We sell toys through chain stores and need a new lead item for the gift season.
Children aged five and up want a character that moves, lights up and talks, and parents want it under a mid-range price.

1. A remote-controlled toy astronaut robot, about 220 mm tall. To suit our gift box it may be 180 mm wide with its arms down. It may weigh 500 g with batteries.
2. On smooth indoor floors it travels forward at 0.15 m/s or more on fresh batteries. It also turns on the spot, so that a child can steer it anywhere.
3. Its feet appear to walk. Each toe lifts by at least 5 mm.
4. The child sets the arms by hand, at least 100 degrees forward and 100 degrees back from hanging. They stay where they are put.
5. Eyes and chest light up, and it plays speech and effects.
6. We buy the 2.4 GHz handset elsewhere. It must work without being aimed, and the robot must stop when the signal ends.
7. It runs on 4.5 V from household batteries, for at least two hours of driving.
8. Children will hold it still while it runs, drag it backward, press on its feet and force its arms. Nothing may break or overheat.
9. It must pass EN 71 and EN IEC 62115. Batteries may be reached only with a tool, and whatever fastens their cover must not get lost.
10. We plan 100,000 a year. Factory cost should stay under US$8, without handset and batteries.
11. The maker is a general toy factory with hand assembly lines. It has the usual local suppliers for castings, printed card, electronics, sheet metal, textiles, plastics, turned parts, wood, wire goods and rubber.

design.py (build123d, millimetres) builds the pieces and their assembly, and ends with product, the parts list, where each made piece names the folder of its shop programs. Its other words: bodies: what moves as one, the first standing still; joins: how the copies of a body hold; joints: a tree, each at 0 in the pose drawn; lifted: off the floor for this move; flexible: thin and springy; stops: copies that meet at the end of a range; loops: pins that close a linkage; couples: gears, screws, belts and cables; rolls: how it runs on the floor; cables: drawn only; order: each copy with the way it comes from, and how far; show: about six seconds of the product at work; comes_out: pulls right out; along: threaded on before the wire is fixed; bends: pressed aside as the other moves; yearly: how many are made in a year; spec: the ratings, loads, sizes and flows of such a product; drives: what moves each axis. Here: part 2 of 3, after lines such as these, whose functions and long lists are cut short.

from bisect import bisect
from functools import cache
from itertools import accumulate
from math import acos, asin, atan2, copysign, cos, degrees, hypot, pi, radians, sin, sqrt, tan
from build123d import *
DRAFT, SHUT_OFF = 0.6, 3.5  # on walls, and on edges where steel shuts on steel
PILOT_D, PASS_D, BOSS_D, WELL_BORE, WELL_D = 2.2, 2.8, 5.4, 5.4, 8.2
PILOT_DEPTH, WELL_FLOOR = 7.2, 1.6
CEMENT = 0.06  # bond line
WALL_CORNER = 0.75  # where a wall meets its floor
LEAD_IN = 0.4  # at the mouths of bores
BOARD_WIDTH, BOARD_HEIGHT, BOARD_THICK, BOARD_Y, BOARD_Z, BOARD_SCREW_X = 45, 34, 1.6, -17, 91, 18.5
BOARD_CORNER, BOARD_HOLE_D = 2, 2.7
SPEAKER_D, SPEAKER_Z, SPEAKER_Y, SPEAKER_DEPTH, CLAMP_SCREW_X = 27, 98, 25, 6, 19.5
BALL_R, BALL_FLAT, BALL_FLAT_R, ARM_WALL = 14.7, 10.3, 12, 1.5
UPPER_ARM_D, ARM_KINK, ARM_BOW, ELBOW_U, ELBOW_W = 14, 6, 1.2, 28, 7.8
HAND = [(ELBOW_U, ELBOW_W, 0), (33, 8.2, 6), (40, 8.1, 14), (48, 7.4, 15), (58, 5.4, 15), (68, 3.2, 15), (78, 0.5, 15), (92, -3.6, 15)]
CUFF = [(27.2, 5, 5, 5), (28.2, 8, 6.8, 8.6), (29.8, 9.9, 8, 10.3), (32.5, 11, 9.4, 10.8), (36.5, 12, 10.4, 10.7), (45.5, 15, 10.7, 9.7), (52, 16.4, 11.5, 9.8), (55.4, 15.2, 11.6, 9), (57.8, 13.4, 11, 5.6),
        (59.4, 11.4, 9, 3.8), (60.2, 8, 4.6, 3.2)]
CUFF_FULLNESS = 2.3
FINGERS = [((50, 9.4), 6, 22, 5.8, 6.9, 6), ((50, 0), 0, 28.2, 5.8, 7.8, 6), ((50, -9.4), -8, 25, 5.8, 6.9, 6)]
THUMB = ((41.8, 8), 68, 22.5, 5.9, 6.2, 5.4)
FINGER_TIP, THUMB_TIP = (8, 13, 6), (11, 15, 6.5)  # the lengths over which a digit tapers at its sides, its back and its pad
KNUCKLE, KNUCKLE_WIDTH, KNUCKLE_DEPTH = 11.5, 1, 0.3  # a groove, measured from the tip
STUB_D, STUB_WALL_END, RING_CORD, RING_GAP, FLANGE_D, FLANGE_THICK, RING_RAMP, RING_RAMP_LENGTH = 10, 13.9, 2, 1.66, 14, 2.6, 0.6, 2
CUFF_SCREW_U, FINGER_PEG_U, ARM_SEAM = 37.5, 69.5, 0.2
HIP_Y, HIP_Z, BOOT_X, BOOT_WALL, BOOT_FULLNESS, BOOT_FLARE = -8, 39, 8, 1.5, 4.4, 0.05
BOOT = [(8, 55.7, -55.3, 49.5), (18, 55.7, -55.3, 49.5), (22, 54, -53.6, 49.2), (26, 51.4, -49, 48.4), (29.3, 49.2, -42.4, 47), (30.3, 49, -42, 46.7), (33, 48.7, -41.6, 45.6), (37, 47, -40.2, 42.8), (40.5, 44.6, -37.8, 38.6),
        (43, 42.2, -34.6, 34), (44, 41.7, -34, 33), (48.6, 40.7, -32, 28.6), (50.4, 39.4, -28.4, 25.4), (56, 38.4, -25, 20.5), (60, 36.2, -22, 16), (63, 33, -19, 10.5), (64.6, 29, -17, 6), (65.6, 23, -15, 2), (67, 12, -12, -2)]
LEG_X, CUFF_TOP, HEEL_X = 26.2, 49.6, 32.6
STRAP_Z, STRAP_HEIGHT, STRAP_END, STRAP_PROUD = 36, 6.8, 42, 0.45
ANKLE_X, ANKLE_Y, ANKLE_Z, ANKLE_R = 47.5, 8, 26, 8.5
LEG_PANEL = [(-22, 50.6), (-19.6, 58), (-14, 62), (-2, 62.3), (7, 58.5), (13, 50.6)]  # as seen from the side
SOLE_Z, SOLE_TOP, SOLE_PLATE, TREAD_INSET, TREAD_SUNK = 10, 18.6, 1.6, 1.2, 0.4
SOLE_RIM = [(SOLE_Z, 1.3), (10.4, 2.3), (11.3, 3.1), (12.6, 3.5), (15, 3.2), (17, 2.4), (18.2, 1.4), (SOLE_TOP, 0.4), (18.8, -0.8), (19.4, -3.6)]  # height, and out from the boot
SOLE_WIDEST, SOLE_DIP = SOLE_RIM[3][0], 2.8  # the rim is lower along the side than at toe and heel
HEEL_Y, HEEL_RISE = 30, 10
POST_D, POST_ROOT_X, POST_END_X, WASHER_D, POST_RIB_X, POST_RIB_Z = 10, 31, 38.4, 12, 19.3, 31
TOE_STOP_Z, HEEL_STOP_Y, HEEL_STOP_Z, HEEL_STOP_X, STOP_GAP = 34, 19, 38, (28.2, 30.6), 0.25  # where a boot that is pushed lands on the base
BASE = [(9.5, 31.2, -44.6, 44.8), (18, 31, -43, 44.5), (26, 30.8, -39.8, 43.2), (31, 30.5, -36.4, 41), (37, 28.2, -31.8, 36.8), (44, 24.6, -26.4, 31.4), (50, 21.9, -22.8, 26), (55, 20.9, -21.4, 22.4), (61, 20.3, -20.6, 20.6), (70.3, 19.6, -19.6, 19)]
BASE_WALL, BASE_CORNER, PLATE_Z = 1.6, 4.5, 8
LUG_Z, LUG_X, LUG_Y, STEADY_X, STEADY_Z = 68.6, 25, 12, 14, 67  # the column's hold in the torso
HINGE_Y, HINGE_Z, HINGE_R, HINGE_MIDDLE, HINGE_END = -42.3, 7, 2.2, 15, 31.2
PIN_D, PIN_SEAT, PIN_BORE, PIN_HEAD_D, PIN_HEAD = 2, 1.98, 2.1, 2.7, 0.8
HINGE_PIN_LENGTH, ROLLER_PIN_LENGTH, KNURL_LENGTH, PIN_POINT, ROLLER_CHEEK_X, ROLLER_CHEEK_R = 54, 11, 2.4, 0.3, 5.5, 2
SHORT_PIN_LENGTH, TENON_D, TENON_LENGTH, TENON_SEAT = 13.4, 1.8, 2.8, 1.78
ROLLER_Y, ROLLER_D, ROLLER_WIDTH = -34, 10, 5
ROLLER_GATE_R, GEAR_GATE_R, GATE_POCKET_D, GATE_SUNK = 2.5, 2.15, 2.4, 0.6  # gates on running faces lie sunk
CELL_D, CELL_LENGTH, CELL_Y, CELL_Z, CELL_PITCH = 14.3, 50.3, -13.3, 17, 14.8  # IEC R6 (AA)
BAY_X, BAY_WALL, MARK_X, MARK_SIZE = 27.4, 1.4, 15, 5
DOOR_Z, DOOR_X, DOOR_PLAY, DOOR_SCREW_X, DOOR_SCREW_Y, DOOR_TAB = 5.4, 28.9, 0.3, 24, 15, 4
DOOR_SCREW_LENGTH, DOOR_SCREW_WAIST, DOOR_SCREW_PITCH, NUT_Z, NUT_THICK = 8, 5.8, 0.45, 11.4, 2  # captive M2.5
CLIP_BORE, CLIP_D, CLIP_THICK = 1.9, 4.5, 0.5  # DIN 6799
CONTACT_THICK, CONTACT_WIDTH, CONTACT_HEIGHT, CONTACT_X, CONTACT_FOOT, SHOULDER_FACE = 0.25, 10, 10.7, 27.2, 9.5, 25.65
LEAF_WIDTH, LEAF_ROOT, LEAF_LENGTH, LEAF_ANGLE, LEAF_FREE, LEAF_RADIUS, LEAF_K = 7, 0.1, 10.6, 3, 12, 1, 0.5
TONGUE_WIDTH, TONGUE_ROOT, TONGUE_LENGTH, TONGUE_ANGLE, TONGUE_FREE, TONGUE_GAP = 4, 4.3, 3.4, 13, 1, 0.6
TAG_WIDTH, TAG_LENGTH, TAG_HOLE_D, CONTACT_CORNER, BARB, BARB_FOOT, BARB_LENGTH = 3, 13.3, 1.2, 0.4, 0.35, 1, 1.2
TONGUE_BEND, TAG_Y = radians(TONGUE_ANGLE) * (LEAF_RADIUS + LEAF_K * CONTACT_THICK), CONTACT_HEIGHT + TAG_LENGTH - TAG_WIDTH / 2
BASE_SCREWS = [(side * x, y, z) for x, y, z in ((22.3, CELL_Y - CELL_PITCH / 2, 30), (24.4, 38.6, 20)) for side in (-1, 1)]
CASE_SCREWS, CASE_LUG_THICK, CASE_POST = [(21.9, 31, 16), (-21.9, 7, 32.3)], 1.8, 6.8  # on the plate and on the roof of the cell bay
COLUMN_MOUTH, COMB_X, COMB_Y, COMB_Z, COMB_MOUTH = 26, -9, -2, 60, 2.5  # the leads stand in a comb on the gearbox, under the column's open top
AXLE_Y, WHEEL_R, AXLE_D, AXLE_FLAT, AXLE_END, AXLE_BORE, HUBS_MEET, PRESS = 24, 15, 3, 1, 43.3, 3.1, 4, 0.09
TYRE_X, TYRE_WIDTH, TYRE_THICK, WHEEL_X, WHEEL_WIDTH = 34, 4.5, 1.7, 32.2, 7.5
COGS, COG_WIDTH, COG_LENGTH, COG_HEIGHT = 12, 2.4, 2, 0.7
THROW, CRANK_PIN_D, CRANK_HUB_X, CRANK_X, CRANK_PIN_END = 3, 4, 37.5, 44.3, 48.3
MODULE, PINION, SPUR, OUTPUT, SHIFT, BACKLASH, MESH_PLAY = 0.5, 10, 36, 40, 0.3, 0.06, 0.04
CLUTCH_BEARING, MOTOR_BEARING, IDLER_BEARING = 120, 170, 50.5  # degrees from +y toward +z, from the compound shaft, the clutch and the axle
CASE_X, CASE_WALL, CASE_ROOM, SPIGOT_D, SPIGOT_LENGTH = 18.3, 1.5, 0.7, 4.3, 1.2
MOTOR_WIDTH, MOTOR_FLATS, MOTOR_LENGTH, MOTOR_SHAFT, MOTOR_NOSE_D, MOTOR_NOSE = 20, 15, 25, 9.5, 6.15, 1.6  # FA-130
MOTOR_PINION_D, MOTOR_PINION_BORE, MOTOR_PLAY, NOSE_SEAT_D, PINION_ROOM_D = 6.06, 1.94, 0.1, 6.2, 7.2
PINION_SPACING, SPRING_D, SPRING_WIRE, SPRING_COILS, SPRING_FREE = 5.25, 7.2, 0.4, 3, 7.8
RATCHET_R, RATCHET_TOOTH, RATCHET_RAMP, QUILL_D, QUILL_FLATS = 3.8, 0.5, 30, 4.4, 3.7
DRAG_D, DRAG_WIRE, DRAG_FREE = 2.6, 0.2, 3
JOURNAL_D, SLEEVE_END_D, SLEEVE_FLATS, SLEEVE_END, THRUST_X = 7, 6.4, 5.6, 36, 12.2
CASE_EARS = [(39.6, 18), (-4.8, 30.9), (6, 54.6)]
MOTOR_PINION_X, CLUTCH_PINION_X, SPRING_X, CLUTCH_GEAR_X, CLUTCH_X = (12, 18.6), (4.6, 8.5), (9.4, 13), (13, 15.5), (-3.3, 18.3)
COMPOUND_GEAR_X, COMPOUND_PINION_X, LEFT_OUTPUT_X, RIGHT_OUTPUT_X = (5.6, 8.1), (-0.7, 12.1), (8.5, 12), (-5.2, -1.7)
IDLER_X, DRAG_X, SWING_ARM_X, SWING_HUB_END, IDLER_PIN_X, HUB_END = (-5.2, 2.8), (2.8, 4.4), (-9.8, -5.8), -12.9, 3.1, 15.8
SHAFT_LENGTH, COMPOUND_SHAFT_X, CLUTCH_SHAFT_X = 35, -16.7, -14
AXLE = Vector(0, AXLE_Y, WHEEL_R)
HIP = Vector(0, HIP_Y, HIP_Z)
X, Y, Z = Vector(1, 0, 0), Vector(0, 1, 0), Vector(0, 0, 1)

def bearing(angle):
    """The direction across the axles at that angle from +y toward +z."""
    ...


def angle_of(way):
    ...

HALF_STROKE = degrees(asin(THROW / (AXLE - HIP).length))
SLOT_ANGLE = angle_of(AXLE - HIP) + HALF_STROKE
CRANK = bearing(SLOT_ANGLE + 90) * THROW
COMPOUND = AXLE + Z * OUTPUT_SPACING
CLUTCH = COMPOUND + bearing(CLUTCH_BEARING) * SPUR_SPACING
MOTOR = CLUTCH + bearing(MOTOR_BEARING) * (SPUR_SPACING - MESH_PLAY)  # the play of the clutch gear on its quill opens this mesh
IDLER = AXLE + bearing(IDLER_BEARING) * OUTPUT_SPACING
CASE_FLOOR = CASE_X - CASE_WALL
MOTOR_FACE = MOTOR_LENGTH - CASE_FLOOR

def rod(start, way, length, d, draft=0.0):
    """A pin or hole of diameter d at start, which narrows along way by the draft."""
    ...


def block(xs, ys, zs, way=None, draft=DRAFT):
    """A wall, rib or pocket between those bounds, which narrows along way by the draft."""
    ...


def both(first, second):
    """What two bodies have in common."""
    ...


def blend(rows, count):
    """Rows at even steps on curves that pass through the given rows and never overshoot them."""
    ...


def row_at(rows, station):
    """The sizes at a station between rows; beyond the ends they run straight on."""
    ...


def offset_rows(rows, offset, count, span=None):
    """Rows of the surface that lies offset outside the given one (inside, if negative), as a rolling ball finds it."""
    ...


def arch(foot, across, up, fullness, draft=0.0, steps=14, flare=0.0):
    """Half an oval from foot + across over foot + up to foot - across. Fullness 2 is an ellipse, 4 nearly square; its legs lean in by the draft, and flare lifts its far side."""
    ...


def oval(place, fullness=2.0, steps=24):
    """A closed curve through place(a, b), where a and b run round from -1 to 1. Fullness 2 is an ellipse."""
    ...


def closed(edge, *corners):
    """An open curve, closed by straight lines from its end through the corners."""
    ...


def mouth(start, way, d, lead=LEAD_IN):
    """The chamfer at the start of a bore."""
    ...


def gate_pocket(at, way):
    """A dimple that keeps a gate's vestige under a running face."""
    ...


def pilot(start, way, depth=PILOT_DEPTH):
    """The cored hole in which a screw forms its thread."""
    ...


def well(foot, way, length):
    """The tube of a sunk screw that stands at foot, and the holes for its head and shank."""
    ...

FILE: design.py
def make_speaker_clamp():
    with BuildPart() as clamp:
        with BuildSketch():
            SlotCenterToCenter(2 * CLAMP_SCREW_X, 8)
        extrude(amount=1.6, taper=1)
        add([block((-15, 15), (way * 2.4, way * 3.6), (1, 3.6), Z, 1) for way in (-1, 1)])
        with Locations((-CLAMP_SCREW_X, 0), (CLAMP_SCREW_X, 0)):
            Cylinder(PASS_D / 2, 8, mode=Mode.SUBTRACT)
    return clamp.part


def board_place():
    """The board's underside: its parts face the chest lens, its sockets the back."""
    return Plane((0, BOARD_Y + BOARD_THICK, BOARD_Z), x_dir=X, z_dir=-Y).location


def make_board():
    with BuildPart() as board:
        with BuildSketch():
            RectangleRounded(BOARD_WIDTH, BOARD_HEIGHT, BOARD_CORNER)
            with Locations((-BOARD_SCREW_X, 0), (BOARD_SCREW_X, 0)):
                Circle(BOARD_HOLE_D / 2, mode=Mode.SUBTRACT)
        extrude(amount=BOARD_THICK)
    return board.part


# ---------------------------------------------------------------- Arms, drawn as the right one: x = u, y = v, z = w

KINK, ELBOW = Vector(ARM_KINK, 0, 0), Vector(ELBOW_U, 0, ELBOW_W)
BOW = (KINK + ELBOW) / 2 + (ELBOW - KINK).normalized().cross(Y) * ARM_BOW


def upper_arm(d, past):
    """A bowed tube from inside the ball to past the elbow."""
    path = Edge.make_three_point_arc(KINK, BOW, ELBOW)
    section = Face(Wire.make_circle(d / 2, Plane(KINK, x_dir=Y.cross(path % 0), z_dir=path % 0)))
    return Solid.revolve(section, degrees((path.length + past) / path.radius), Axis(path.arc_center, Y))


@cache
def hand_rows():
    return blend(HAND, 200)


def on_hand(u, v):
    """The point of the hand's seam."""
    _, w, turn = row_at(hand_rows(), u)
    return Vector(u, v, w - v * tan(radians(turn)))


def limb(root, heading, rows, fullness=2.0, ruled=False):
    """A body on the hand's seam, through rows of length, half width and two heights. Its sections stand along the mould's pull, so that it is widest at the seam."""
    c, s = cos(radians(heading)), sin(radians(heading))
    wires = [oval(lambda a, b: on_hand(root[0] + along * c - wide * a * s, root[1] + along * s + wide * a * c) + Z * (b * (back if b > 0 else palm)), fullness) for along, wide, back, palm in rows]
    return Solid.make_loft(wires, ruled)


def digit(root, heading, length, wide, back, palm, tapers, offset, knuckle=False):
    """A finger or thumb, offset outward. Its back tapers longest, so that it curls toward the palm."""
    end = length + offset

    def row(short, sunk=0.0):
        return [end - short, *((size + offset) * sqrt(1 - max(1 - short / (taper + offset), 0) ** 2) - sunk for size, taper in zip((wide, back, palm), tapers))]

    first = KNUCKLE - KNUCKLE_WIDTH / 2 if knuckle else end
    tip = limb(root, heading, blend([row(0.02 + (first - 0.02) * (1 - sin(pi / 2 * k / 40))) for k in range(41)], 20))
    if not knuckle:
        return tip
    last = first + KNUCKLE_WIDTH
    stem = limb(root, heading, [row(end + (last - end) * k / 5) for k in range(6)])
    return stem + limb(root, heading, [row(last), row(KNUCKLE, KNUCKLE_DEPTH), row(first)], ruled=True) + tip


@cache
def arm_body(offset):
    """The whole arm from ball to fingertips, offset outward."""
    r, flat = BALL_R + offset, BALL_FLAT + offset
    barrel = (BALL_FLAT ** 2 + (BALL_R - BALL_FLAT_R) ** 2) / (2 * (BALL_R - BALL_FLAT_R)) + offset
    rows = offset_rows(CUFF, offset, 20, (CUFF[0][0] - offset * 1.2, CUFF[-1][0] + offset * 1.2)) if offset else blend(CUFF, 26)
    with BuildPart() as arm:
        with BuildSketch(Plane.XZ.rotated((0, 0, 180))):
            with BuildLine():
                CenterArc((0, 0), r, 90, -90)
                side = CenterArc((r - barrel, 0), barrel, 0, -degrees(asin(flat / barrel)))
                Polyline(side @ 1, (0, -flat), (0, r))
            make_face()
            if offset == -ARM_WALL:
                fillet(vertices().sort_by_distance(side @ 1)[0], WALL_CORNER)
        revolve(axis=Axis.Z)
        add(upper_arm(UPPER_ARM_D + 2 * offset, 4))
        add(limb((0, 0), 0, rows, CUFF_FULLNESS))
        for finger in FINGERS:
            add(digit(*finger, FINGER_TIP, offset, knuckle=not offset))
        add(digit(*THUMB, THUMB_TIP, offset))
    return arm.part


@cache
def inner_side():
    """All that lies on the torso's side of the arm's seam."""
    half_width, floor = 45, -60
    with BuildPart() as side:
        with BuildSketch(Plane.XZ):
            with BuildLine():
                Polyline((ARM_KINK, 0), (-60, 0), (-60, floor), (ELBOW_U, floor), (ELBOW_U, ELBOW_W))
                ThreePointArc((ELBOW_U, ELBOW_W), (BOW.X, BOW.Z), (ARM_KINK, 0))
            make_face()
        extrude(amount=half_width, both=True)
        stations = [ELBOW_U + (HAND[-1][0] - ELBOW_U) * k / 31 for k in range(32)]
        add(Solid.make_loft([closed(Edge.make_line(on_hand(u, -half_width), on_hand(u, half_width)), Vector(u, half_width, floor), Vector(u, -half_width, floor)) for u in stations]))
    return Pos(0, 0, -ARM_SEAM) * side.part


ARM_SCREW_FEET = [Vector(0, 0, -2), on_hand(CUFF_SCREW_U, 0) - Z]
ARM_PEGS = [on_hand(FINGER_PEG_U, 0)]
STUB_END = STUB_WALL_END + RING_GAP


@cache
def make_right_arm_outer():
    with BuildPart() as arm:
        add(arm_body(0))
        add(arm_body(-ARM_WALL), mode=Mode.SUBTRACT)
        add(inner_side(), mode=Mode.SUBTRACT)
        add([both(rod(foot, Z, 20, BOSS_D - 0.2, -DRAFT), arm_body(-0.7)) for foot in ARM_SCREW_FEET])
        add([both(rod(at - Z * 2.8, Z, 12, 2.4, -DRAFT), arm_body(-0.7)) for at in ARM_PEGS])
        add([pilot(foot, Z, depth) for foot, depth in zip(ARM_SCREW_FEET, (BALL_R, 8.4))], mode=Mode.SUBTRACT)
    return arm.part


@cache
def make_right_arm_inner():
    wells = [well(foot, -Z, 20) for foot in ARM_SCREW_FEET]
    with BuildPart() as arm:
        add(arm_body(0))
        add(arm_body(-ARM_WALL), mode=Mode.SUBTRACT)
        add(inner_side(), mode=Mode.INTERSECT)
        add([both(tube, arm_body(-0.7)) for tube, _ in wells])
        add([both(rod(at - Z * 0.9, -Z, 10, 4.8, -DRAFT), arm_body(-0.7)) for at in ARM_PEGS])
        add([rod(at, -Z, 3.6, 2.55) for at in ARM_PEGS], mode=Mode.SUBTRACT)
        # Shoulder stub with its flange
        add(rod((0, 0, -BALL_FLAT), -Z, STUB_END - BALL_FLAT, STUB_D))
        add(rod((0, 0, -STUB_END), -Z, FLANGE_THICK, FLANGE_D))
        chamfer(edges().sort_by(Axis.Z)[0], 2 * LEAD_IN)
        add([hole for _, holes in wells for hole in holes], mode=Mode.SUBTRACT)
    return arm.part


def mirrored(piece, plane):
    with BuildPart() as other:
        add(piece)
        mirror(about=plane, mode=Mode.REPLACE)
    return other.part


def make_left_arm_outer():
    return mirrored(make_right_arm_outer(), Plane.XZ)


def make_left_arm_inner():
    return mirrored(make_right_arm_inner(), Plane.XZ)


# ---------------------------------------------------------------- Boots, drawn as the left one

BOOT_FOOT = SOLE_Z + SOLE_PLATE + CEMENT


def boot_plan(z, side, front, heel, past):
    curve = arch(Vector(BOOT_X, (front + heel) / 2, z), Y * ((heel - front) / 2), X * (side - BOOT_X), BOOT_FULLNESS, 2, 20, BOOT_FLARE)
    return closed(curve, *(Vector(BOOT_X - past, y, z) for y in (front, heel) if past))


def boot_foot(z):
    """The lower edge, inside the sole's rim. It falls toward the outer side, since the mould shuts on it."""
    return Plane((BOOT[0][1], 0, z), x_dir=Y, z_dir=Z + X * tan(radians(SHUT_OFF)))


def under_heel(z, draft=0.0):
    """All that lies under the swept heel, which starts at the height z."""
    plane = Plane((BOOT[0][1], HEEL_Y, z), z_dir=bearing(90 + HEEL_RISE) + X * tan(radians(draft)))
    return plane.location * block((-90, 90), (-90, 90), (-30, 0))


@cache
def boot_body(offset, past=0.0, foot=BOOT_FOOT):
    """Boot and leg, offset outward, from the height foot up; with past it runs on beyond its inner edge."""
    top = BOOT[-2][0] + offset * 1.1
    body = Solid.make_loft([boot_plan(*row, past) for row in offset_rows(BOOT, offset, 44 if offset >= 0 else 34, (0, top))])
    return body.split(boot_foot(foot))


def boot_openings(grow=0.0):
    """What is left open for the pelvis in front, and for the base behind."""
    with BuildPart() as openings:
        with BuildSketch(Plane.XZ.offset(-HIP_Y)):
            Polygon((0, CUFF_TOP - 1 - grow), (LEG_X + grow, CUFF_TOP - grow), (LEG_X + grow, 90), (0, 90), align=None)
            fillet(vertices().filter_by(lambda v: v.X > 1 and v.Y < 60), 3.5 + grow)
        extrude(amount=80)
        with BuildSketch(Plane.XZ.offset(-HIP_Y)):
            Polygon((0, -20), (HEEL_X + grow, -20), (HEEL_X + grow, CUFF_TOP - 9), (LEG_X + grow, CUFF_TOP + 1), (LEG_X + grow, 90), (0, 90), align=None)
        extrude(amount=-90)
    return openings.part


def crank_slot(grow, draft):
    with BuildPart() as slot:
        with BuildSketch(Plane(AXLE + CRANK + X * (CRANK_X + 0.6), x_dir=bearing(SLOT_ANGLE), z_dir=X)):
            SlotCenterToCenter(2 * THROW + 1, CRANK_PIN_D + 0.25 + 2 * grow)
        extrude(amount=15, taper=draft)
    return slot.part


def rocked(angle):
    """A boot's turn about the hips; the toe rises if it is negative."""
    return Pos(HIP) * Rot(angle, 0, 0) * Pos(-HIP)


def boot_stops():
    """Two ribs that land on the base just past the ends of the stroke, so that a push on toe or heel doesn't reach the crank."""
    low, at, high = (Vector(0, row_at(blend(BASE, 200), z)[2], z) for z in (TOE_STOP_Z - 1, TOE_STOP_Z, TOE_STOP_Z + 1))
    toe = Plane(at, x_dir=X, z_dir=X.cross(high - low)).location * block((BOOT_X + 6, 44), (-0.8, 0.8), (STOP_GAP - 0.25, 14), -X)
    heel = block((HEEL_STOP_X[0], 48), (HEEL_STOP_Y - 1.1, HEEL_STOP_Y + 1.1), (HEEL_STOP_Z + STOP_GAP - 0.2, 56), -X)
    return [toe, rocked(2 * HALF_STROKE) * heel]


@cache
def make_left_boot():
    with BuildPart() as boot:
        add(boot_body(0))
        with BuildSketch(Plane.XZ.offset(20)):
            with BuildLine():
                FilletPolyline((0, STRAP_Z + STRAP_HEIGHT / 2 + 0.2), (STRAP_END, STRAP_Z + STRAP_HEIGHT / 2 - 0.3), (STRAP_END, STRAP_Z - STRAP_HEIGHT / 2 + 0.3), (0, STRAP_Z - STRAP_HEIGHT / 2 - 0.2), radius=2.4)
                Line((0, STRAP_Z + STRAP_HEIGHT / 2 + 0.2), (0, STRAP_Z - STRAP_HEIGHT / 2 - 0.2))
            make_face()
        add(both(extrude(amount=30, dir=-Y, mode=Mode.PRIVATE), boot_body(STRAP_PROUD)))
        with BuildSketch(Plane.YZ.offset(LEG_X + 2)):
            with BuildLine():
                Spline(*LEG_PANEL)
                Line(LEG_PANEL[-1], LEG_PANEL[0])
            make_face()
        add(both(extrude(amount=16, dir=X, mode=Mode.PRIVATE), boot_body(STRAP_PROUD)))
        ankle = Plane((ANKLE_X, ANKLE_Y, ANKLE_Z), x_dir=-X, z_dir=Z)
        add(Solid.make_sphere(ANKLE_R, ankle))
        add(boot_body(-BOOT_WALL, 2, BOOT_FOOT - 1), mode=Mode.SUBTRACT)
        add(Solid.make_sphere(ANKLE_R - BOOT_WALL, ankle), mode=Mode.SUBTRACT)
        add([boot_openings(), under_heel(BOOT_FOOT, SHUT_OFF)], mode=Mode.SUBTRACT)
        # Hub on the hip post, the socket in which the eccentric's pin runs, and the stops
        hub = [rod(HIP + X * (POST_ROOT_X + 0.15), X, 8, POST_D + 3.6, -DRAFT), rod(HIP + X * (POST_END_X - 1.9), X, 20, WASHER_D + 3.6, -DRAFT)]
        add([both(part, boot_body(-0.7)) for part in (hub[0] + hub[1], crank_slot(1.2, -DRAFT) - crank_slot(0, DRAFT), *boot_stops())])
        add([rod(HIP + X * POST_ROOT_X, X, 10, POST_D + 0.25, DRAFT), rod(HIP + X * (POST_END_X - 0.2), X, 20, WASHER_D + 0.5, -DRAFT)], mode=Mode.SUBTRACT)
        add(mouth(HIP + X * POST_ROOT_X, X, POST_D + 0.25, 0.55), mode=Mode.SUBTRACT)
    return boot.part


def make_right_boot():
    return mirrored(make_left_boot(), Plane.YZ)


def sole_body(steps, past=0.0):
    """A body on the boot's plan, through steps of (height, offset)."""
    _, side, front, heel = BOOT[0]
    return Solid.make_loft([boot_plan(z, side + grow, front - grow, heel + grow, past) for z, grow in steps], ruled=len(steps) < 3)


def sole_rim():
    """A round bead on the boot's plan. Above its widest line it dips along the side."""
    _, side, front, heel = BOOT[0]
    rows, wires = blend(SOLE_RIM, 20), []
    for z, grow in rows:
        plan = boot_plan(z, side + grow, front - grow, heel + grow, 0).edges().sort_by(SortBy.LENGTH)[-1]
        dip = SOLE_DIP * max(z - SOLE_WIDEST, 0) / (SOLE_TOP - SOLE_WIDEST) * min((grow - rows[-1][1]) / 2.6, 1)
        points = [plan.position_at(k / 32) for k in range(33)]
        points = [p - Z * dip * (1 - abs((2 * p.Y - front - heel) / (heel - front + 2 * grow)) ** 3) for p in points]
        wires.append(closed(Edge.make_spline(points, [plan % 0, plan % 1], parameters=list(range(33)))))
    return Solid.make_loft(wires)


@cache
def make_left_sole():
    with BuildPart() as sole:
        add(sole_rim())
        add(sole_body([(SOLE_Z + SOLE_PLATE, CEMENT), (SOLE_TOP + 1, CEMENT + 0.08)], 2) - under_heel(SOLE_Z + SOLE_PLATE), mode=Mode.SUBTRACT)
        add(under_heel(SOLE_Z), mode=Mode.SUBTRACT)
        # The tread lies sunk inside a bead
        add(sole_body([(SOLE_Z - TREAD_SUNK, TREAD_SUNK - TREAD_INSET), (SOLE_Z + TREAD_SUNK, -TREAD_INSET)], 2), mode=Mode.SUBTRACT)
        # Open for the base and the wheel
        with BuildSketch(Plane.XY.offset(SOLE_Z - 1)):
            with BuildLine():
                FilletPolyline((0, BASE[0][2] - 1.6), (HEEL_X, BASE[0][2] - 1.6), (HEEL_X, AXLE_Y - WHEEL_R - 2), (CRANK_PIN_END + 0.8, AXLE_Y - WHEEL_R - 2), (CRANK_PIN_END + 0.8, AXLE_Y + 11),
                               (CRANK_X - 1, AXLE_Y + WHEEL_R + 3), (HEEL_X, AXLE_Y + WHEEL_R + 3), (HEEL_X, 70), (0, 70), radius=2.5, close=True)
            make_face()
        extrude(amount=SOLE_TOP, dir=Z, taper=-DRAFT, mode=Mode.SUBTRACT)
    return sole.part


def make_right_sole():
    return mirrored(make_left_sole(), Plane.YZ)


# ---------------------------------------------------------------- Base

def base_plan(z, x, front, back, offset):
    wire = Wire.make_rect(2 * x, back - front, Plane((0, (front + back) / 2, z)))
    return wire.fillet_2d(BASE_CORNER + offset, wire.vertices())


@cache
def base_body(offset, foot, top):
    return Solid.make_loft([base_plan(*row, offset) for row in offset_rows(BASE, offset, 18, (foot, top))])


def axle_slots(grow=0.0, reach=33.0):
    with BuildPart() as slots:
        with BuildSketch(Plane.YZ):
            with BuildLine():
                r = JOURNAL_D / 2 + 0.3 + grow
                top = CenterArc((AXLE_Y, WHEEL_R), r, 0, 180)
                foot = r + WHEEL_R * tan(radians(SHUT_OFF))
                Polyline(top @ 1, (AXLE_Y - foot, 0), (AXLE_Y + foot, 0), top @ 0)
            make_face()
        extrude(amount=reach, both=True)
    return slots.part


def make_upper_base():
    foot, top = BASE[0][0], BASE[-1][0]
    inside = [rod(at, Z, 30, BOSS_D - 0.2, -DRAFT) for at in BASE_SCREWS]
    with BuildPart() as base:
        add(base_body(0, foot, top))
        for side in (-1, 1):  # hip posts on their gussets, the ledges for the heels' stops, and the lugs that the torso holds
            add(rod(HIP + X * (side * POST_END_X), X * -side, 16, POST_D - 0.16, -DRAFT))
            add([block((side * 21, side * POST_ROOT_X), (HIP_Y - y, HIP_Y + y), (HIP_Z - z, HIP_Z + z), X * side) for y, z in ((0.7, POST_D / 2 + 2), (POST_D / 2 + 3, 0.7))])
            add(block((side * 26, side * HEEL_STOP_X[1]), (HEEL_STOP_Y - 1.6, HEEL_STOP_Y + 1.6), (26, HEEL_STOP_Z), Z))
            add(block((side * 18.8, side * LUG_X), (-LUG_Y, LUG_Y), (LUG_Z, LUG_Z + 1.6), X * side))
            # Inside, two ribs back each post, and a keeper stands over each nut of the door
            inside += [block((side * POST_RIB_X, side * 34), (y - 0.65, y + 0.65), (POST_RIB_Z, 62), Z, -DRAFT) for y in (HIP_Y - POST_D / 2 + 0.6, HIP_Y + POST_D / 2 - 0.6)]
            inside += [block((side * (DOOR_SCREW_X + 1.7), side * 34), (DOOR_SCREW_Y - 0.6, DOOR_SCREW_Y + 0.6), (NUT_Z + NUT_THICK + 0.4, 45), Z, -DRAFT)]
        room = base_body(-BASE_WALL, foot - 1, top - BASE_WALL)
        add(room.fillet(WALL_CORNER, room.faces().sort_by(Axis.Z)[-1].edges()).cut(*inside), mode=Mode.SUBTRACT)
        add([pilot(at, Z, 12 if at[1] < 0 else 9) for at in BASE_SCREWS], mode=Mode.SUBTRACT)
        add([pilot(HIP + X * (side * POST_END_X), X * -side, 11) for side in (-1, 1)], mode=Mode.SUBTRACT)
        add(axle_slots(), mode=Mode.SUBTRACT)
        with BuildSketch(Plane.XY.offset(top - 3)):  # the open top passes the leads with their plugs
            with Locations((0, COMB_Y)):
                RectangleRounded(COLUMN_MOUTH, COLUMN_MOUTH, BASE_CORNER)
        extrude(amount=4, mode=Mode.SUBTRACT)
    return base.part


BAY_FRONT, BAY_BACK, BAY_TOP = CELL_Y - 1.5 * CELL_PITCH - 0.2, CELL_Y + 1.5 * CELL_PITCH + 0.2, CELL_Z + CELL_D / 2 + 0.15
DOOR_GATE = Vector(DOOR_X, BAY_BACK - 10, HINGE_Z)
CELL_YS, CELL_WAYS = [CELL_Y + k * CELL_PITCH for k in (-1, 0, 1)], (1, -1, 1)  # each cell, and the side of its plus pole
# Side, middle and width of each contact: plus and minus, then the right and the left bridge that put the cells in series
CONTACTS = [(1, CELL_YS[0], CONTACT_WIDTH), (-1, CELL_YS[2], CONTACT_WIDTH), (-1, CELL_Y - CELL_PITCH / 2, CONTACT_WIDTH + CELL_PITCH), (1, CELL_Y + CELL_PITCH / 2, CONTACT_WIDTH + CELL_PITCH)]
CONTACT_TOP = CONTACT_FOOT + CONTACT_HEIGHT
DOOR_SCREWS = [Vector(side * DOOR_SCREW_X, DOOR_SCREW_Y, 0) for side in (1, -1)]
HINGE = Vector(0, HINGE_Y, HINGE_Z)
ROLLER = Vector(0, ROLLER_Y, ROLLER_D / 2)


def bay(offset, foot=PLATE_Z):
    box = block((-BAY_X - offset, BAY_X + offset), (BAY_FRONT - offset, BAY_BACK + offset), (foot, BAY_TOP + offset), Z)
    return box.fillet(WALL_CORNER + offset / 4, box.edges().filter_by(Axis.X).group_by(Axis.Z)[-1])


def door_plan(grow):
    """The door's plate, with a tab for a screw on each side of the gearbox."""
    half = [(DOOR_X + grow, HINGE_Y + HINGE_R + 0.9 - 20 * grow), (DOOR_X + grow, DOOR_SCREW_Y + DOOR_TAB + grow), (CASE_X + 1 - grow, DOOR_SCREW_Y + DOOR_TAB + grow), (CASE_X + 1 - grow, BAY_BACK + 1.6 + grow)]
    with BuildSketch() as plan:
        Polygon(*half, *((-x, y) for x, y in reversed(half)), align=None)
        fillet(vertices(), 2 - grow)
    return plan.sketch


def roller_room(grow=0.0):
    x, y = ROLLER_WIDTH / 2 + 0.2 + grow, ROLLER_D / 2 + 0.2 + grow
    return block((-x, x), (ROLLER_Y - y, ROLLER_Y + y), (0, ROLLER_D + 0.4 + grow))


def roller_pin_way(reach):
    """The holes in the cheeks, and a channel under the door for the pin's head."""
    return [rod(ROLLER - X * ROLLER_CHEEK_X, X, 2 * ROLLER_CHEEK_X, PIN_SEAT), rod(ROLLER + X * ROLLER_CHEEK_X, X, reach, PIN_HEAD_D + 0.2, -DRAFT)]

def make_lower_base():
    seam, half_width, front, back = BASE[0]
    wells = [well((x, y, z), -Z, z - (BAY_TOP + 0.2 if y < BAY_BACK else PLATE_Z + 0.2)) for x, y, z in BASE_SCREWS]
    with BuildPart() as base:
        with BuildSketch(Plane.XY.offset(PLATE_Z)):
            with Locations((0, (front + back) / 2)):
                RectangleRounded(2 * half_width, back - front, BASE_CORNER)
        extrude(amount=seam - PLATE_Z)
        # A rim round the door leaves no edge for a fingernail
        with BuildSketch(Plane.XY.offset(PLATE_Z)):
            with Locations((0, HINGE_Y + HINGE_R - 0.2)):
                Rectangle(2 * half_width, DOOR_SCREW_Y + DOOR_TAB + 2 - HINGE_Y - HINGE_R, align=(Align.CENTER, Align.MIN))
            add(door_plan(DOOR_PLAY), mode=Mode.SUBTRACT)
            with Locations((0, BAY_BACK)):  # the gearbox closes it behind
                Rectangle(2 * CASE_X + 6, 20, align=(Align.CENTER, Align.MIN), mode=Mode.SUBTRACT)
        extrude(amount=PLATE_Z - DOOR_Z, dir=-Z)
        add(block((DOOR_X, DOOR_X + DOOR_PLAY + GATE_SUNK), (DOOR_GATE.Y - 2.5, DOOR_GATE.Y + 2.5), (DOOR_Z, PLATE_Z), Z), mode=Mode.SUBTRACT)  # room for the vestige of the door's gate
        add(bay(BAY_WALL))
        add([tube for tube, _ in wells])
        # Lips that locate the upper base
        add([block((-17, 17), (back - BASE_WALL - 1.4, back - BASE_WALL - 0.2), (seam, seam + 1.4)), *(block((side * 17, side * 26), (front + BASE_WALL + 0.45, front + BASE_WALL + 1.65), (seam, seam + 1.4)) for side in (-1, 1))])
        # Gussets behind the hinge, posts for the gearbox, and the nuts' pockets
        add([block((side * x - 0.6, side * x + 0.6), (HINGE_Y + 0.7, BAY_FRONT - 0.5), (seam, seam + 4.5), Z) for side in (-1, 1) for x in (HINGE_MIDDLE + 1, BAY_X - 0.4)])
        add([rod(at, -Z, CASE_POST, BOSS_D - 0.2, -DRAFT) for at in CASE_SCREWS])
        add([rod(at + Z * seam, Z, NUT_Z + NUT_THICK + 0.2 - seam, 8.4, DRAFT) for at in DOOR_SCREWS])
        with BuildSketch(Plane.XY.offset(NUT_Z)):
            with Locations(*DOOR_SCREWS):
                RegularPolygon(4.96 / 2, 6, major_radius=False)
        extrude(amount=3, mode=Mode.SUBTRACT)
        for side in (-1, 1):  # hinge knuckles
            with BuildSketch(Plane.YZ.offset(side * (HINGE_MIDDLE + 0.2))):
                with BuildLine():
                    belly = CenterArc((HINGE_Y, HINGE_Z), HINGE_R, 180, 180)
                    Polyline(belly @ 1, (HINGE_Y + HINGE_R, seam - 0.4), (HINGE_Y - HINGE_R, seam - 0.4), belly @ 0)
                make_face()
            extrude(amount=HINGE_END - HINGE_MIDDLE - 0.2, dir=X * side)
        add(bay(0), mode=Mode.SUBTRACT)
        # Ribs between the cells, and the grooves that the contacts slide into
        add([block((-12, 12), (y - 0.8, y + 0.8), (CELL_Z + 3.4, BAY_TOP), -Z) for y in (CELL_Y - CELL_PITCH / 2, CELL_Y + CELL_PITCH / 2)])
        for side, y, width in CONTACTS:
            add([block((side * SHOULDER_FACE, side * (BAY_X + 0.5)), (y + end * (width / 2 - 0.9), y + end * (width / 2 + 2.6)), (PLATE_Z + 0.2, BAY_TOP), -Z) for end in (-1, 1)])
        for side, y, width in CONTACTS:
            add(block((side * (CONTACT_X - CONTACT_THICK - 0.17), side * (BAY_X + 0.02)), (y - width / 2 - 0.15, y + width / 2 + 0.15), (PLATE_Z, CONTACT_TOP), Z), mode=Mode.SUBTRACT)
        # A shoulder keeps a reversed cell off the plus tongue, and the poles are marked in the roof
        for y, way in zip(CELL_YS, CELL_WAYS):
            add(block((way * SHOULDER_FACE, way * (BAY_X + 0.5)), (y - CONTACT_WIDTH / 2, y + CONTACT_WIDTH / 2), (CONTACT_TOP, BAY_TOP), -Z))
            with BuildSketch(Plane.XY.offset(BAY_TOP)):
                with Locations((-MARK_X, y), (MARK_X, y)):
                    Rectangle(MARK_SIZE, 1.2)
                with Locations((way * MARK_X, y)):
                    Rectangle(1.2, MARK_SIZE)
            extrude(amount=0.3, dir=Z, mode=Mode.SUBTRACT)
        add([block((side * (SHOULDER_FACE - 0.1), side * (CONTACT_X + 0.03)), (y - 2, y + 2), (CONTACT_TOP - 1, BAY_TOP + 3)) for side, y, _ in CONTACTS[:2]], mode=Mode.SUBTRACT)
        add([hole for x, y, z in BASE_SCREWS for hole in well((x, y, z), -Z, z - WELL_FLOOR - (BAY_TOP - 0.1 if y < BAY_BACK else PLATE_Z - 1))[1]], mode=Mode.SUBTRACT)
        add([pilot(at, -Z, 6.9) for at in CASE_SCREWS], mode=Mode.SUBTRACT)
        add([rod(at, Z, top, d) for at in DOOR_SCREWS for top, d in ((NUT_Z + 1, PASS_D), (PLATE_Z + CLIP_THICK + 0.4, CLIP_D + 0.6))], mode=Mode.SUBTRACT)
        # Openings for the roller, the gearbox and the door's knuckle
        add(roller_room(0.7), mode=Mode.SUBTRACT)
        add(block((-CASE_X - 0.4, CASE_X + 0.4), (AXLE_Y - 12, AXLE_Y + 12), (0, 12)), mode=Mode.SUBTRACT)
        add(block((-HINGE_MIDDLE - 0.2, HINGE_MIDDLE + 0.2), (-50, HINGE_Y + HINGE_R + 0.3), (0, 12)), mode=Mode.SUBTRACT)
        add(rod(HINGE - X * 40, X, 80, PIN_SEAT), mode=Mode.SUBTRACT)
    return base.part


def make_door():
    top = PLATE_Z - 0.02
    with BuildPart() as door:
        with BuildSketch(Plane.XY.offset(DOOR_Z)):
            add(door_plan(0))
            with Locations((0, HINGE_Y)):
                Rectangle(2 * HINGE_MIDDLE, 5, align=(Align.CENTER, Align.MIN))
        extrude(amount=top - DOOR_Z, dir=Z)
        add(rod(HINGE - X * HINGE_MIDDLE, X, 2 * HINGE_MIDDLE, 2 * HINGE_R))
        # Ribs that hold the cells up
        add([block((x - 0.6, x + 0.6), (BAY_FRONT + 1, BAY_BACK - 1), (top, CELL_Z - CELL_D / 2 - 0.15)) for x in (-18, -9, 9, 18)])
        add([rod(at, Z, PLATE_Z, 2.7) for at in DOOR_SCREWS], mode=Mode.SUBTRACT)
        with BuildSketch(Plane.YZ):  # the roller's cheeks, behind the knuckle
            with BuildLine():
                belly = CenterArc((ROLLER_Y, ROLLER.Z), ROLLER_CHEEK_R, 180, 180)
                Polyline(belly @ 1, (ROLLER_Y + ROLLER_CHEEK_R + 0.1, top - 0.4), (ROLLER_Y - ROLLER_CHEEK_R - 0.1, top - 0.4), belly @ 0)
            make_face()
        extrude(amount=ROLLER_CHEEK_X, both=True)
        add([rod(HINGE - X * 20, X, 40, PIN_BORE + 0.1), roller_room(), *roller_pin_way(DOOR_X)], mode=Mode.SUBTRACT)
    return door.part


def make_roller():
    """Narrow, crowned and of slippery acetal, since it skids sideways when the robot spins."""
    with BuildPart() as roller:
        Cylinder(ROLLER_D / 2, ROLLER_WIDTH)
        fillet(edges().filter_by(GeomType.CIRCLE), 2)
        Cylinder(PIN_BORE / 2 + 0.05, ROLLER_WIDTH, mode=Mode.SUBTRACT)
        add(gate_pocket((ROLLER_GATE_R, 0, ROLLER_WIDTH / 2), -Z), mode=Mode.SUBTRACT)
    return roller.part


def headed_pin(length):
    """Knurled under its head, so that only the plain shank passes what turns on it."""
    with BuildPart() as pin:
        add([rod((0, 0, 0), -Z, length, PIN_D), rod((0, 0, 0), Z, PIN_HEAD, PIN_HEAD_D)])
        chamfer(edges().sort_by(Axis.Z)[0], PIN_POINT)
    return pin.part


def make_hinge_pin():
    return headed_pin(HINGE_PIN_LENGTH)


def make_roller_pin():
    return headed_pin(ROLLER_PIN_LENGTH)


def make_short_pin():
    """Its knurled tenon is 1.95 over the crests, and passes the 2.1 bore of its gear without touching."""
    with BuildPart() as pin:
        add([rod((0, 0, 0), -Z, SHORT_PIN_LENGTH - TENON_LENGTH, PIN_D), rod((0, 0, 0), -Z, SHORT_PIN_LENGTH, TENON_D), rod((0, 0, 0), Z, PIN_HEAD, PIN_HEAD_D)])
        chamfer(edges().sort_by(Axis.Z)[0], PIN_POINT)
    return pin.part


def short_pin_seat(head, way):
    """The blind hole for a short pin whose head lies at head; its floor sets the pin's depth."""
    return rod(head, way, SHORT_PIN_LENGTH - TENON_LENGTH, PIN_SEAT) + rod(head, way, SHORT_PIN_LENGTH, TENON_SEAT)


def contact_place(side, y):
    """A contact's back: y up, z toward the cells."""
    return Plane((side * CONTACT_X, y, CONTACT_FOOT), x_dir=Y * -side, z_dir=X * -side).location


def contact(tongues, leaves):
    """A plate with a tongue for a plus pole or a leaf for a minus pole, two barbs that bite into its groove, and a solder tag if it serves one cell."""
    poles, middle = tongues + leaves, CONTACT_THICK + LEAF_RADIUS
    half = (CONTACT_WIDTH + max(poles) - min(poles)) / 2
    with BuildPart() as plate:
        with BuildSketch():
            Rectangle(2 * half, CONTACT_HEIGHT, align=(Align.CENTER, Align.MIN))
            if len(poles) == 1:
                Rectangle(TAG_WIDTH, CONTACT_HEIGHT + TAG_LENGTH, align=(Align.CENTER, Align.MIN))
                with Locations((0, TAG_Y)):
                    Circle(TAG_HOLE_D / 2, mode=Mode.SUBTRACT)
            fillet(vertices().filter_by(lambda v: abs(v.X) > 1), CONTACT_CORNER)
            Polygon((-half - BARB, BARB_FOOT), (half + BARB, BARB_FOOT), (half, BARB_FOOT + BARB_LENGTH), (-half, BARB_FOOT + BARB_LENGTH), align=None)
            for x in tongues:
                with Locations((x, TONGUE_ROOT - 0.3)):
                    Rectangle(TONGUE_WIDTH + 2 * TONGUE_GAP, 0.3 + TONGUE_BEND + TONGUE_LENGTH + TONGUE_GAP, align=(Align.CENTER, Align.MIN), mode=Mode.SUBTRACT)
        extrude(amount=CONTACT_THICK)
        strips = [(x, TONGUE_ROOT, TONGUE_ANGLE, TONGUE_ANGLE, TONGUE_LENGTH, TONGUE_WIDTH) for x in tongues] + [(x, -LEAF_ROOT, LEAF_ANGLE - 180, LEAF_ANGLE, LEAF_LENGTH, LEAF_WIDTH) for x in leaves]
        for x, root, bend, rise, length, width in strips:
            with BuildSketch(Plane.YZ.offset(x)):
                with BuildLine():
                    way, back = Vector(cos(radians(rise)), sin(radians(rise))) * length, root - copysign(0.5, bend)
                    inner, outer = (CenterArc((root, middle), r, 270, bend) for r in (LEAF_RADIUS, middle))
                    Polyline(inner @ 1, inner @ 1 + way, outer @ 1 + way, outer @ 1)
                    Polyline(inner @ 0, (back, CONTACT_THICK), (back, 0), outer @ 0)
                make_face()
            extrude(amount=width / 2, both=True)
    return plate.part


def make_plus_contact():
    return contact([0], [])


def make_minus_contact():
    return contact([], [0])


def make_right_bridge_contact():
    return contact([CELL_PITCH / 2], [-CELL_PITCH / 2])


def make_left_bridge_contact():
    return contact([-CELL_PITCH / 2], [CELL_PITCH / 2])


# ---------------------------------------------------------------- Drive: z runs along each shaft, from the robot's middle

def on_shaft(at, phase=0.0, side=1):
    return Plane(at, x_dir=bearing(phase), z_dir=X * side).location


def meshed(at, phase, teeth, other_at, other_teeth):
    """The angle at which another wheel's first tooth stands when it meshes with this one."""
    way = angle_of(other_at - at)
    return way + 180 - 180 / other_teeth + (way - phase) * teeth / other_teeth


def tip_radius(teeth):
    return MODULE * (teeth / 2 + (0.86 + SHIFT if teeth == PINION else 1 - SHIFT))


def teeth_outline(teeth, z, thinner=0.0):
    """Involute teeth at 20 degrees, the first on +x; the pinions are shifted out and the wheels in."""
    shift, pressure = SHIFT if teeth == PINION else -SHIFT, radians(20)
    pitch = MODULE * teeth / 2
    base, root, tip = pitch * cos(pressure), pitch - MODULE * (1.25 - shift) - thinner, tip_radius(teeth) - thinner

    def flank(k, r, side):
        rolled = acos(min(base / r, 1))
        half = (pi / 2 + 2 * shift * tan(pressure)) / teeth - BACKLASH / (2 * pitch) - thinner / base + tan(pressure) - pressure - tan(rolled) + rolled
        return Vector(r * cos(2 * pi * k / teeth + side * half), r * sin(2 * pi * k / teeth + side * half), z)

    edges = []
    for k in range(teeth):
        rise, fall = ([flank(k, r, side) for r in (root, base, (base + tip) / 2, tip)] for side in (-1, 1))
        edges += [Edge.make_line(*rise[:2]), Edge.make_three_point_arc(*rise[1:]), Edge.make_line(rise[3], fall[3])]
        edges += [Edge.make_three_point_arc(*fall[:0:-1]), Edge.make_line(fall[1], fall[0]), Edge.make_line(fall[0], flank(k + 1, root, -1))]
    return Wire(edges)


def gear(teeth, span, draft=0.0):
    """A spur wheel from the first place along the shaft to the second, toward which it narrows by the draft."""
    if not draft:
        return Solid.extrude(Face(teeth_outline(teeth, span[0])), Z * (span[1] - span[0]))
    return Solid.make_loft([teeth_outline(teeth, span[0]), teeth_outline(teeth, span[1], abs(span[1] - span[0]) * tan(radians(draft)))], ruled=True)


def hub(span, d, draft=0.0):
    """A round body from the first place along the shaft to the second."""
    return rod((0, 0, span[0]), Z * copysign(1, span[1] - span[0]), abs(span[1] - span[0]), d, draft)


def flatted(span, d, flats, draft=0.0):
    """A round body with a flat at each of those two y, from the first place along the shaft to the second."""
    return both(hub(span, d, draft), block((-d, d), flats, span, Z * copysign(1, span[1] - span[0]), draft))


def make_motor_pinion():
    """Topped to pass the seat of the motor's nose; it is pressed on until the shaft bottoms."""
    with BuildPart() as pinion:
        add(gear(PINION, MOTOR_PINION_X))
        add(hub((0, 20), MOTOR_PINION_D), mode=Mode.INTERSECT)
        add([hub((0, MOTOR_FACE + MOTOR_SHAFT), MOTOR_PINION_BORE), mouth(Z * MOTOR_PINION_X[0], Z, MOTOR_PINION_BORE, 0.3)], mode=Mode.SUBTRACT)
    return pinion.part


# The clutch is built aside and turns as a whole: the spring stands on the pinion's flange and presses the gear into the teeth of the cap.
# At 1.3 N on greased 30 degree ramps (friction 0.1 to 0.3) it lets go at 3.6 to 6.8 N mm; the motor would stall at 8.4 N mm here.

def ratchet(grow):
    """Four radial teeth, over which the clutch gear rides when the wheels are held."""
    face, height = CLUTCH_GEAR_X[1], RATCHET_TOOTH + grow
    foot = 0.2 + height / tan(radians(RATCHET_RAMP))
    with BuildPart() as teeth:
        for plane in (Plane.XZ, Plane.YZ):
            with BuildSketch(plane):
                Polygon((-foot, face), (-0.2, face - height), (0.2, face - height), (foot, face), align=None)
            extrude(amount=5, both=True)
        add(hub((0, 20), 2 * RATCHET_R + 10 * grow), mode=Mode.INTERSECT)
        add(hub((0, 20), QUILL_D + 0.3 - 10 * grow), mode=Mode.SUBTRACT)
    return teeth.part


def quill_end(grow, draft=0.0, span=(CLUTCH_GEAR_X[1], CLUTCH_X[1])):
    return flatted(span, QUILL_D + grow, (-(QUILL_FLATS + grow) / 2, (QUILL_FLATS + grow) / 2), draft)


def make_clutch_pinion():
    end = CLUTCH_X[1]
    with BuildPart() as pinion:
        add(gear(PINION, CLUTCH_PINION_X[::-1], DRAFT))
        add([hub((CLUTCH_PINION_X[0], CLUTCH_X[0]), 4.05, DRAFT), hub((CLUTCH_PINION_X[1], SPRING_X[0]), 2 * RATCHET_R), hub((SPRING_X[0], CLUTCH_GEAR_X[1]), QUILL_D + 0.14, DRAFT)])
        add([quill_end(0, span=(CLUTCH_GEAR_X[1], end - LEAD_IN)), quill_end(0, 25, (end - LEAD_IN, end))])
        add([hub((-10, 20), PIN_BORE), hub((CLUTCH_X[0], CLUTCH_PINION_X[0]), PIN_BORE + 0.17, DRAFT), hub((end, CLUTCH_GEAR_X[0]), PIN_BORE + 0.12, DRAFT),
             mouth(Z * CLUTCH_X[0], Z, PIN_BORE + 0.1, 0.3)], mode=Mode.SUBTRACT)
    return pinion.part


def make_clutch_gear():
    """It slides on the pinion's quill; its hub centres the spring."""
    hub_end = SPRING_X[0] + 2 * RATCHET_TOOTH
    with BuildPart() as wheel:
        add(gear(SPUR, CLUTCH_GEAR_X))
        add(hub((CLUTCH_GEAR_X[0], hub_end), SPRING_D - 2 * SPRING_WIRE - 0.15))
        add([ratchet(0.03), hub((SPRING_X[0], 20), QUILL_D + 0.22, DRAFT), mouth(Z * hub_end, Z, QUILL_D + 0.2, 0.2)], mode=Mode.SUBTRACT)
    return wheel.part


def make_clutch_cap():
    """Pressed on the quill's two flats, as far as their shoulders."""
    with BuildPart() as cap:
        add([hub((CLUTCH_GEAR_X[1], CLUTCH_X[1]), 2 * RATCHET_R), ratchet(0)])
        add(quill_end(-PRESS), mode=Mode.SUBTRACT)
    return cap.part


def coil(span, d, wire):
    with BuildPart() as spring:
        add(hub((0, span[1] - span[0]), d))
        add(hub((-1, 20), d - 2 * wire), mode=Mode.SUBTRACT)
    return spring.part


def make_clutch_spring():
    return coil(SPRING_X, SPRING_D, SPRING_WIRE)


def make_drag_spring():
    """It presses the swing gear on its arm, so that the gear carries the arm over when the motor reverses."""
    return coil(DRAG_X, DRAG_D, DRAG_WIRE)


def make_compound_gear():
    with BuildPart() as wheel:
        add(gear(SPUR, COMPOUND_GEAR_X))
        add([gear(PINION, span, DRAFT) for span in zip(COMPOUND_GEAR_X, COMPOUND_PINION_X)])
        add([hub((COMPOUND_PINION_X[0], SWING_ARM_X[1] + 0.1), 3.9, DRAFT), hub((COMPOUND_PINION_X[1], HUB_END), 3.9, DRAFT)])
        add([hub((-10, 20), PIN_BORE), hub((SWING_ARM_X[1], 0), PIN_BORE + 0.14, DRAFT), hub((HUB_END, 9.8), PIN_BORE + 0.14, DRAFT)], mode=Mode.SUBTRACT)
    return wheel.part


def make_idler():
    with BuildPart() as pinion:
        add(gear(PINION, IDLER_X))
        add(hub((-10, 20), PIN_BORE), mode=Mode.SUBTRACT)
    return pinion.part


SWING_ARM_R = 2.5


def make_swing_arm():
    with BuildPart() as arm:
        with BuildSketch(Plane.XY.offset(SWING_ARM_X[0])):
            SlotCenterPoint((PINION_SPACING / 2, 0), (PINION_SPACING, 0), 2 * SWING_ARM_R)
        extrude(amount=SWING_ARM_X[1] - SWING_ARM_X[0])
        add([hub((SWING_ARM_X[0], SWING_HUB_END), 4.6, DRAFT), rod((PINION_SPACING, 0, SWING_ARM_X[1]), Z, IDLER_X[0] - SWING_ARM_X[1], 3.6)])
        add([hub((-20, 0), PIN_BORE), short_pin_seat((PINION_SPACING, 0, DRAG_X[1]), -Z)], mode=Mode.SUBTRACT)
    return arm.part


def hexagon(span, flats):
    with BuildPart() as bar:
        with BuildSketch(Plane.XY.offset(span[0])):
            RegularPolygon(flats / 2, 6, major_radius=False)
        extrude(amount=span[1] - span[0])
    return bar.part


def wheel_seat(grow, draft=0.0, span=(WHEEL_X, SLEEVE_END)):
    """The sleeve's end with its two flats."""
    return flatted(span, SLEEVE_END_D + grow, (-(SLEEVE_FLATS + grow) / 2, (SLEEVE_FLATS + grow) / 2), draft)


def axle_seat(span, grow, lead):
    """The hole for the axle where it has its flat, with a chamfer at the first place."""
    return [flatted(reach, AXLE_D + grow + 2 * wider, (-AXLE_D, AXLE_FLAT + grow / 2 + wider), draft) for reach, wider, draft in ((span, 0, 0), ((span[0], span[0] + lead + 0.05), lead, 45))]


def output_gear(span, inner_end, keyed):
    """An output wheel in one with the sleeve that runs in the gearbox and carries a road wheel."""
    with BuildPart() as wheel:
        add(gear(OUTPUT, span))
        add([hub((span[0], inner_end), 5.6, DRAFT), hub((span[1], THRUST_X), 8.6, DRAFT), hub((THRUST_X, CASE_X + 0.2), JOURNAL_D, DRAFT)])
        add([hub((CASE_X + 0.2, WHEEL_X), JOURNAL_D - 0.2, DRAFT), wheel_seat(0)])
        add([hub((SLEEVE_END, inner_end + 7), 3.85, DRAFT), block((-0.9, 0.9), (0, 4), (inner_end, inner_end + GATE_SUNK), Z, 10)], mode=Mode.SUBTRACT)  # a notch for the gate
        add(axle_seat((inner_end, 20), 0.04, 0.2) if keyed else [hub((-10, 20), AXLE_BORE), mouth(Z * inner_end, Z, AXLE_BORE, 0.3)], mode=Mode.SUBTRACT)
    return wheel.part


def make_left_output_gear():
    return output_gear(LEFT_OUTPUT_X, HUBS_MEET + 0.1, True)


def make_right_output_gear():
    return output_gear((-RIGHT_OUTPUT_X[1], -RIGHT_OUTPUT_X[0]), 0.1 - HUBS_MEET, False)


AXLE_FLATS = [(HUBS_MEET + 0.1, AXLE_END), (0.1 - CRANK_HUB_X, -AXLE_END)]


def make_axle():
    """Round where the right wheel runs on it. Two flats in one plane set the cranks half a turn apart; the longer one also drives it, and ends in the shoulder for the left output gear."""
    with BuildPart() as axle:
        add(hub((-AXLE_END, AXLE_END), AXLE_D))
        chamfer(edges().filter_by(GeomType.CIRCLE), LEAD_IN)
        add([block((-AXLE_D, AXLE_D), (AXLE_FLAT, AXLE_D), span) for span in AXLE_FLATS], mode=Mode.SUBTRACT)
    return axle.part


def cogs(play):
    """A ring of cogs on the rim. They lie in pockets of the tyre, which can neither slip nor walk off."""
    rim = WHEEL_R - TYRE_THICK
    with BuildPart() as ring:
        with Locations((0, 0, TYRE_X + TYRE_WIDTH / 2)):
            with PolarLocations(rim, COGS):
                Box(2 * COG_HEIGHT, COG_WIDTH + play, COG_LENGTH + play)
    return ring.part


def make_wheel():
    rim, middle, end = WHEEL_R - TYRE_THICK, TYRE_X + TYRE_WIDTH / 2, WHEEL_X + WHEEL_WIDTH
    with BuildPart() as wheel:
        with BuildSketch(Plane.XZ):
            Polygon((AXLE_BORE / 2, WHEEL_X), (4.6, WHEEL_X), (4.7, SLEEVE_END), (rim - 1.5, SLEEVE_END), (rim - 1.4, WHEEL_X), (rim - 0.4, WHEEL_X), (rim - 0.03, WHEEL_X + 0.8), (rim + 0.02, middle),
                    (rim - 0.03, end - 0.8), (rim - 0.4, end), (rim - 1.4, end), (rim - 1.5, SLEEVE_END + 1.3), (AXLE_BORE / 2, SLEEVE_END + 1.3), align=None)
            fillet(vertices().filter_by(lambda v: v.X > AXLE_BORE and abs(v.Y - SLEEVE_END - 0.65) < 1 and v.X < rim - 1), WALL_CORNER)
        revolve(axis=Axis.Z)
        add(cogs(0))
        add([wheel_seat(-PRESS), wheel_seat(2 * LEAD_IN, 45, (WHEEL_X, WHEEL_X + 2 * LEAD_IN))], mode=Mode.SUBTRACT)
    return wheel.part


def make_tyre():
    with BuildPart() as tyre:
        add(hub((TYRE_X, TYRE_X + TYRE_WIDTH), 2 * WHEEL_R))
        fillet(edges().filter_by(GeomType.CIRCLE), 0.6)
        add([hub((0, 50), 2 * (WHEEL_R - TYRE_THICK) - 0.6), cogs(0.1)], mode=Mode.SUBTRACT)
    return tyre.part


def make_eccentric():
    """Pressed on until the axle bottoms."""
    with BuildPart() as crank:
        add([hub((CRANK_X - 2, CRANK_HUB_X), 6.6, DRAFT), hub((CRANK_X - 2, CRANK_X), 2 * THROW + CRANK_PIN_D + 1)])
        add(rod((THROW, 0, CRANK_X), Z, CRANK_PIN_END - CRANK_X, CRANK_PIN_D, DRAFT))
        chamfer(edges().sort_by(Axis.Z)[-1], LEAD_IN)
        add(axle_seat((CRANK_HUB_X, AXLE_END), -PRESS, LEAD_IN), mode=Mode.SUBTRACT)
    return crank.part


def case_body(offset, side, start=0.0):
    """The gearbox's room on one side of its seam, offset outward."""
    length = CASE_FLOOR + offset - start
    grow = offset + (CASE_FLOOR - start) * tan(radians(DRAFT))
    with BuildPart() as body:
        flats = MOTOR_FLATS / 2 + MOTOR_PLAY + grow
        rooms = [(on_shaft(MOTOR, MOTOR_BEARING, side), both(hub((start, start + length), MOTOR_WIDTH + 2 * (MOTOR_PLAY + grow), DRAFT), block((-flats, flats), (-20, 20), (start, start + length), Z)))]
        rooms += [(on_shaft(at, 0, side), hub((start, start + length), 2 * (tip_radius(teeth) + CASE_ROOM + grow), DRAFT)) for at, teeth in ((AXLE, OUTPUT), (COMPOUND, SPUR), (CLUTCH, SPUR), (IDLER, PINION))]
        for k, (place, room) in enumerate(rooms):
            square = k == 0 and side < 0  # the motor's back sits flat in its corner
            add(place * (room if square else room.fillet(WALL_CORNER + offset * 0.6, room.edges().group_by(Axis.Z)[-1])))
    return body.part


def case_half(side, ear_lengths):
    lug_x, lug_y, lug_z = CASE_SCREWS[side < 0]
    with BuildPart() as half:
        add(case_body(CASE_WALL, side))
        for (y, z), length in zip(CASE_EARS, ear_lengths):
            at = Vector(0, y, z)
            inward = min((AXLE - at, MOTOR - at), key=lambda v: v.length).normalized() * 4
            with BuildSketch(Plane.YZ):
                SlotCenterPoint((y + inward.Y / 2, z + inward.Z / 2), (y, z), BOSS_D if side < 0 else 3)
                with Locations((y, z)):
                    Circle(SPIGOT_D / 2 + 1.1 if side < 0 and (y, z) in SPIGOTS else BOSS_D / 2 + 0.05)
            extrude(amount=length, dir=X * side, taper=DRAFT)
        add(case_body(0, side, -1), mode=Mode.SUBTRACT)
        journal = AXLE + X * (side * (THRUST_X + 0.15))
        add(rod(journal, X * side, CASE_FLOOR - THRUST_X, JOURNAL_D + 3.2, -DRAFT))
        add([rod(journal, X * side, 8, JOURNAL_D + 0.16, DRAFT), mouth(journal, X * side, JOURNAL_D + 0.16, 0.3)], mode=Mode.SUBTRACT)
        # Slotted lug for the screw into the base
        add(block((side * (CASE_X - 0.3), lug_x + side * 3), (lug_y - 3, lug_y + 3), (lug_z - 0.04, lug_z + CASE_LUG_THICK + 0.04), X * side))
        add([rod((lug_x, lug_y, lug_z - 1), Z, 4, PASS_D), block((lug_x, lug_x + side * 4), (lug_y - PASS_D / 2, lug_y + PASS_D / 2), (lug_z - 1, lug_z + 3), X * side, -2)], mode=Mode.SUBTRACT)
    return half.part


def terminal_slot(grow=0.0, reach=12.0):
    return on_shaft(MOTOR, MOTOR_BEARING) * block((5, reach), (-5.3 - grow, 5.3 + grow), (-CASE_FLOOR + 0.6 - grow, 1), -Z, SHUT_OFF)


def comb_slot(grow=0.0):
    return block((COMB_X - grow, 1), (COMB_Y - COMB_MOUTH / 2 - grow, COMB_Y + COMB_MOUTH / 2 + grow), (COMB_Z - 2, COMB_Z + 2), -X, SHUT_OFF)


# Where each post stands, its top, its diameter there, and the foot of its shaft
POSTS = [(COMPOUND, SWING_HUB_END - 0.1, 4.6, COMPOUND_SHAFT_X), (CLUTCH, CLUTCH_X[0] - 0.1, 4.6, CLUTCH_SHAFT_X), (IDLER, SWING_ARM_X[1] - 0.1, 2 * (PINION_SPACING - SWING_ARM_R) - 0.04, IDLER_PIN_X - SHORT_PIN_LENGTH)]
SPIGOTS = CASE_EARS[1:]  # at these two screws a tapered spigot locates the halves
EAR_LENGTHS = [WELL_FLOOR + SPIGOT_LENGTH * (ear in SPIGOTS) for ear in CASE_EARS]
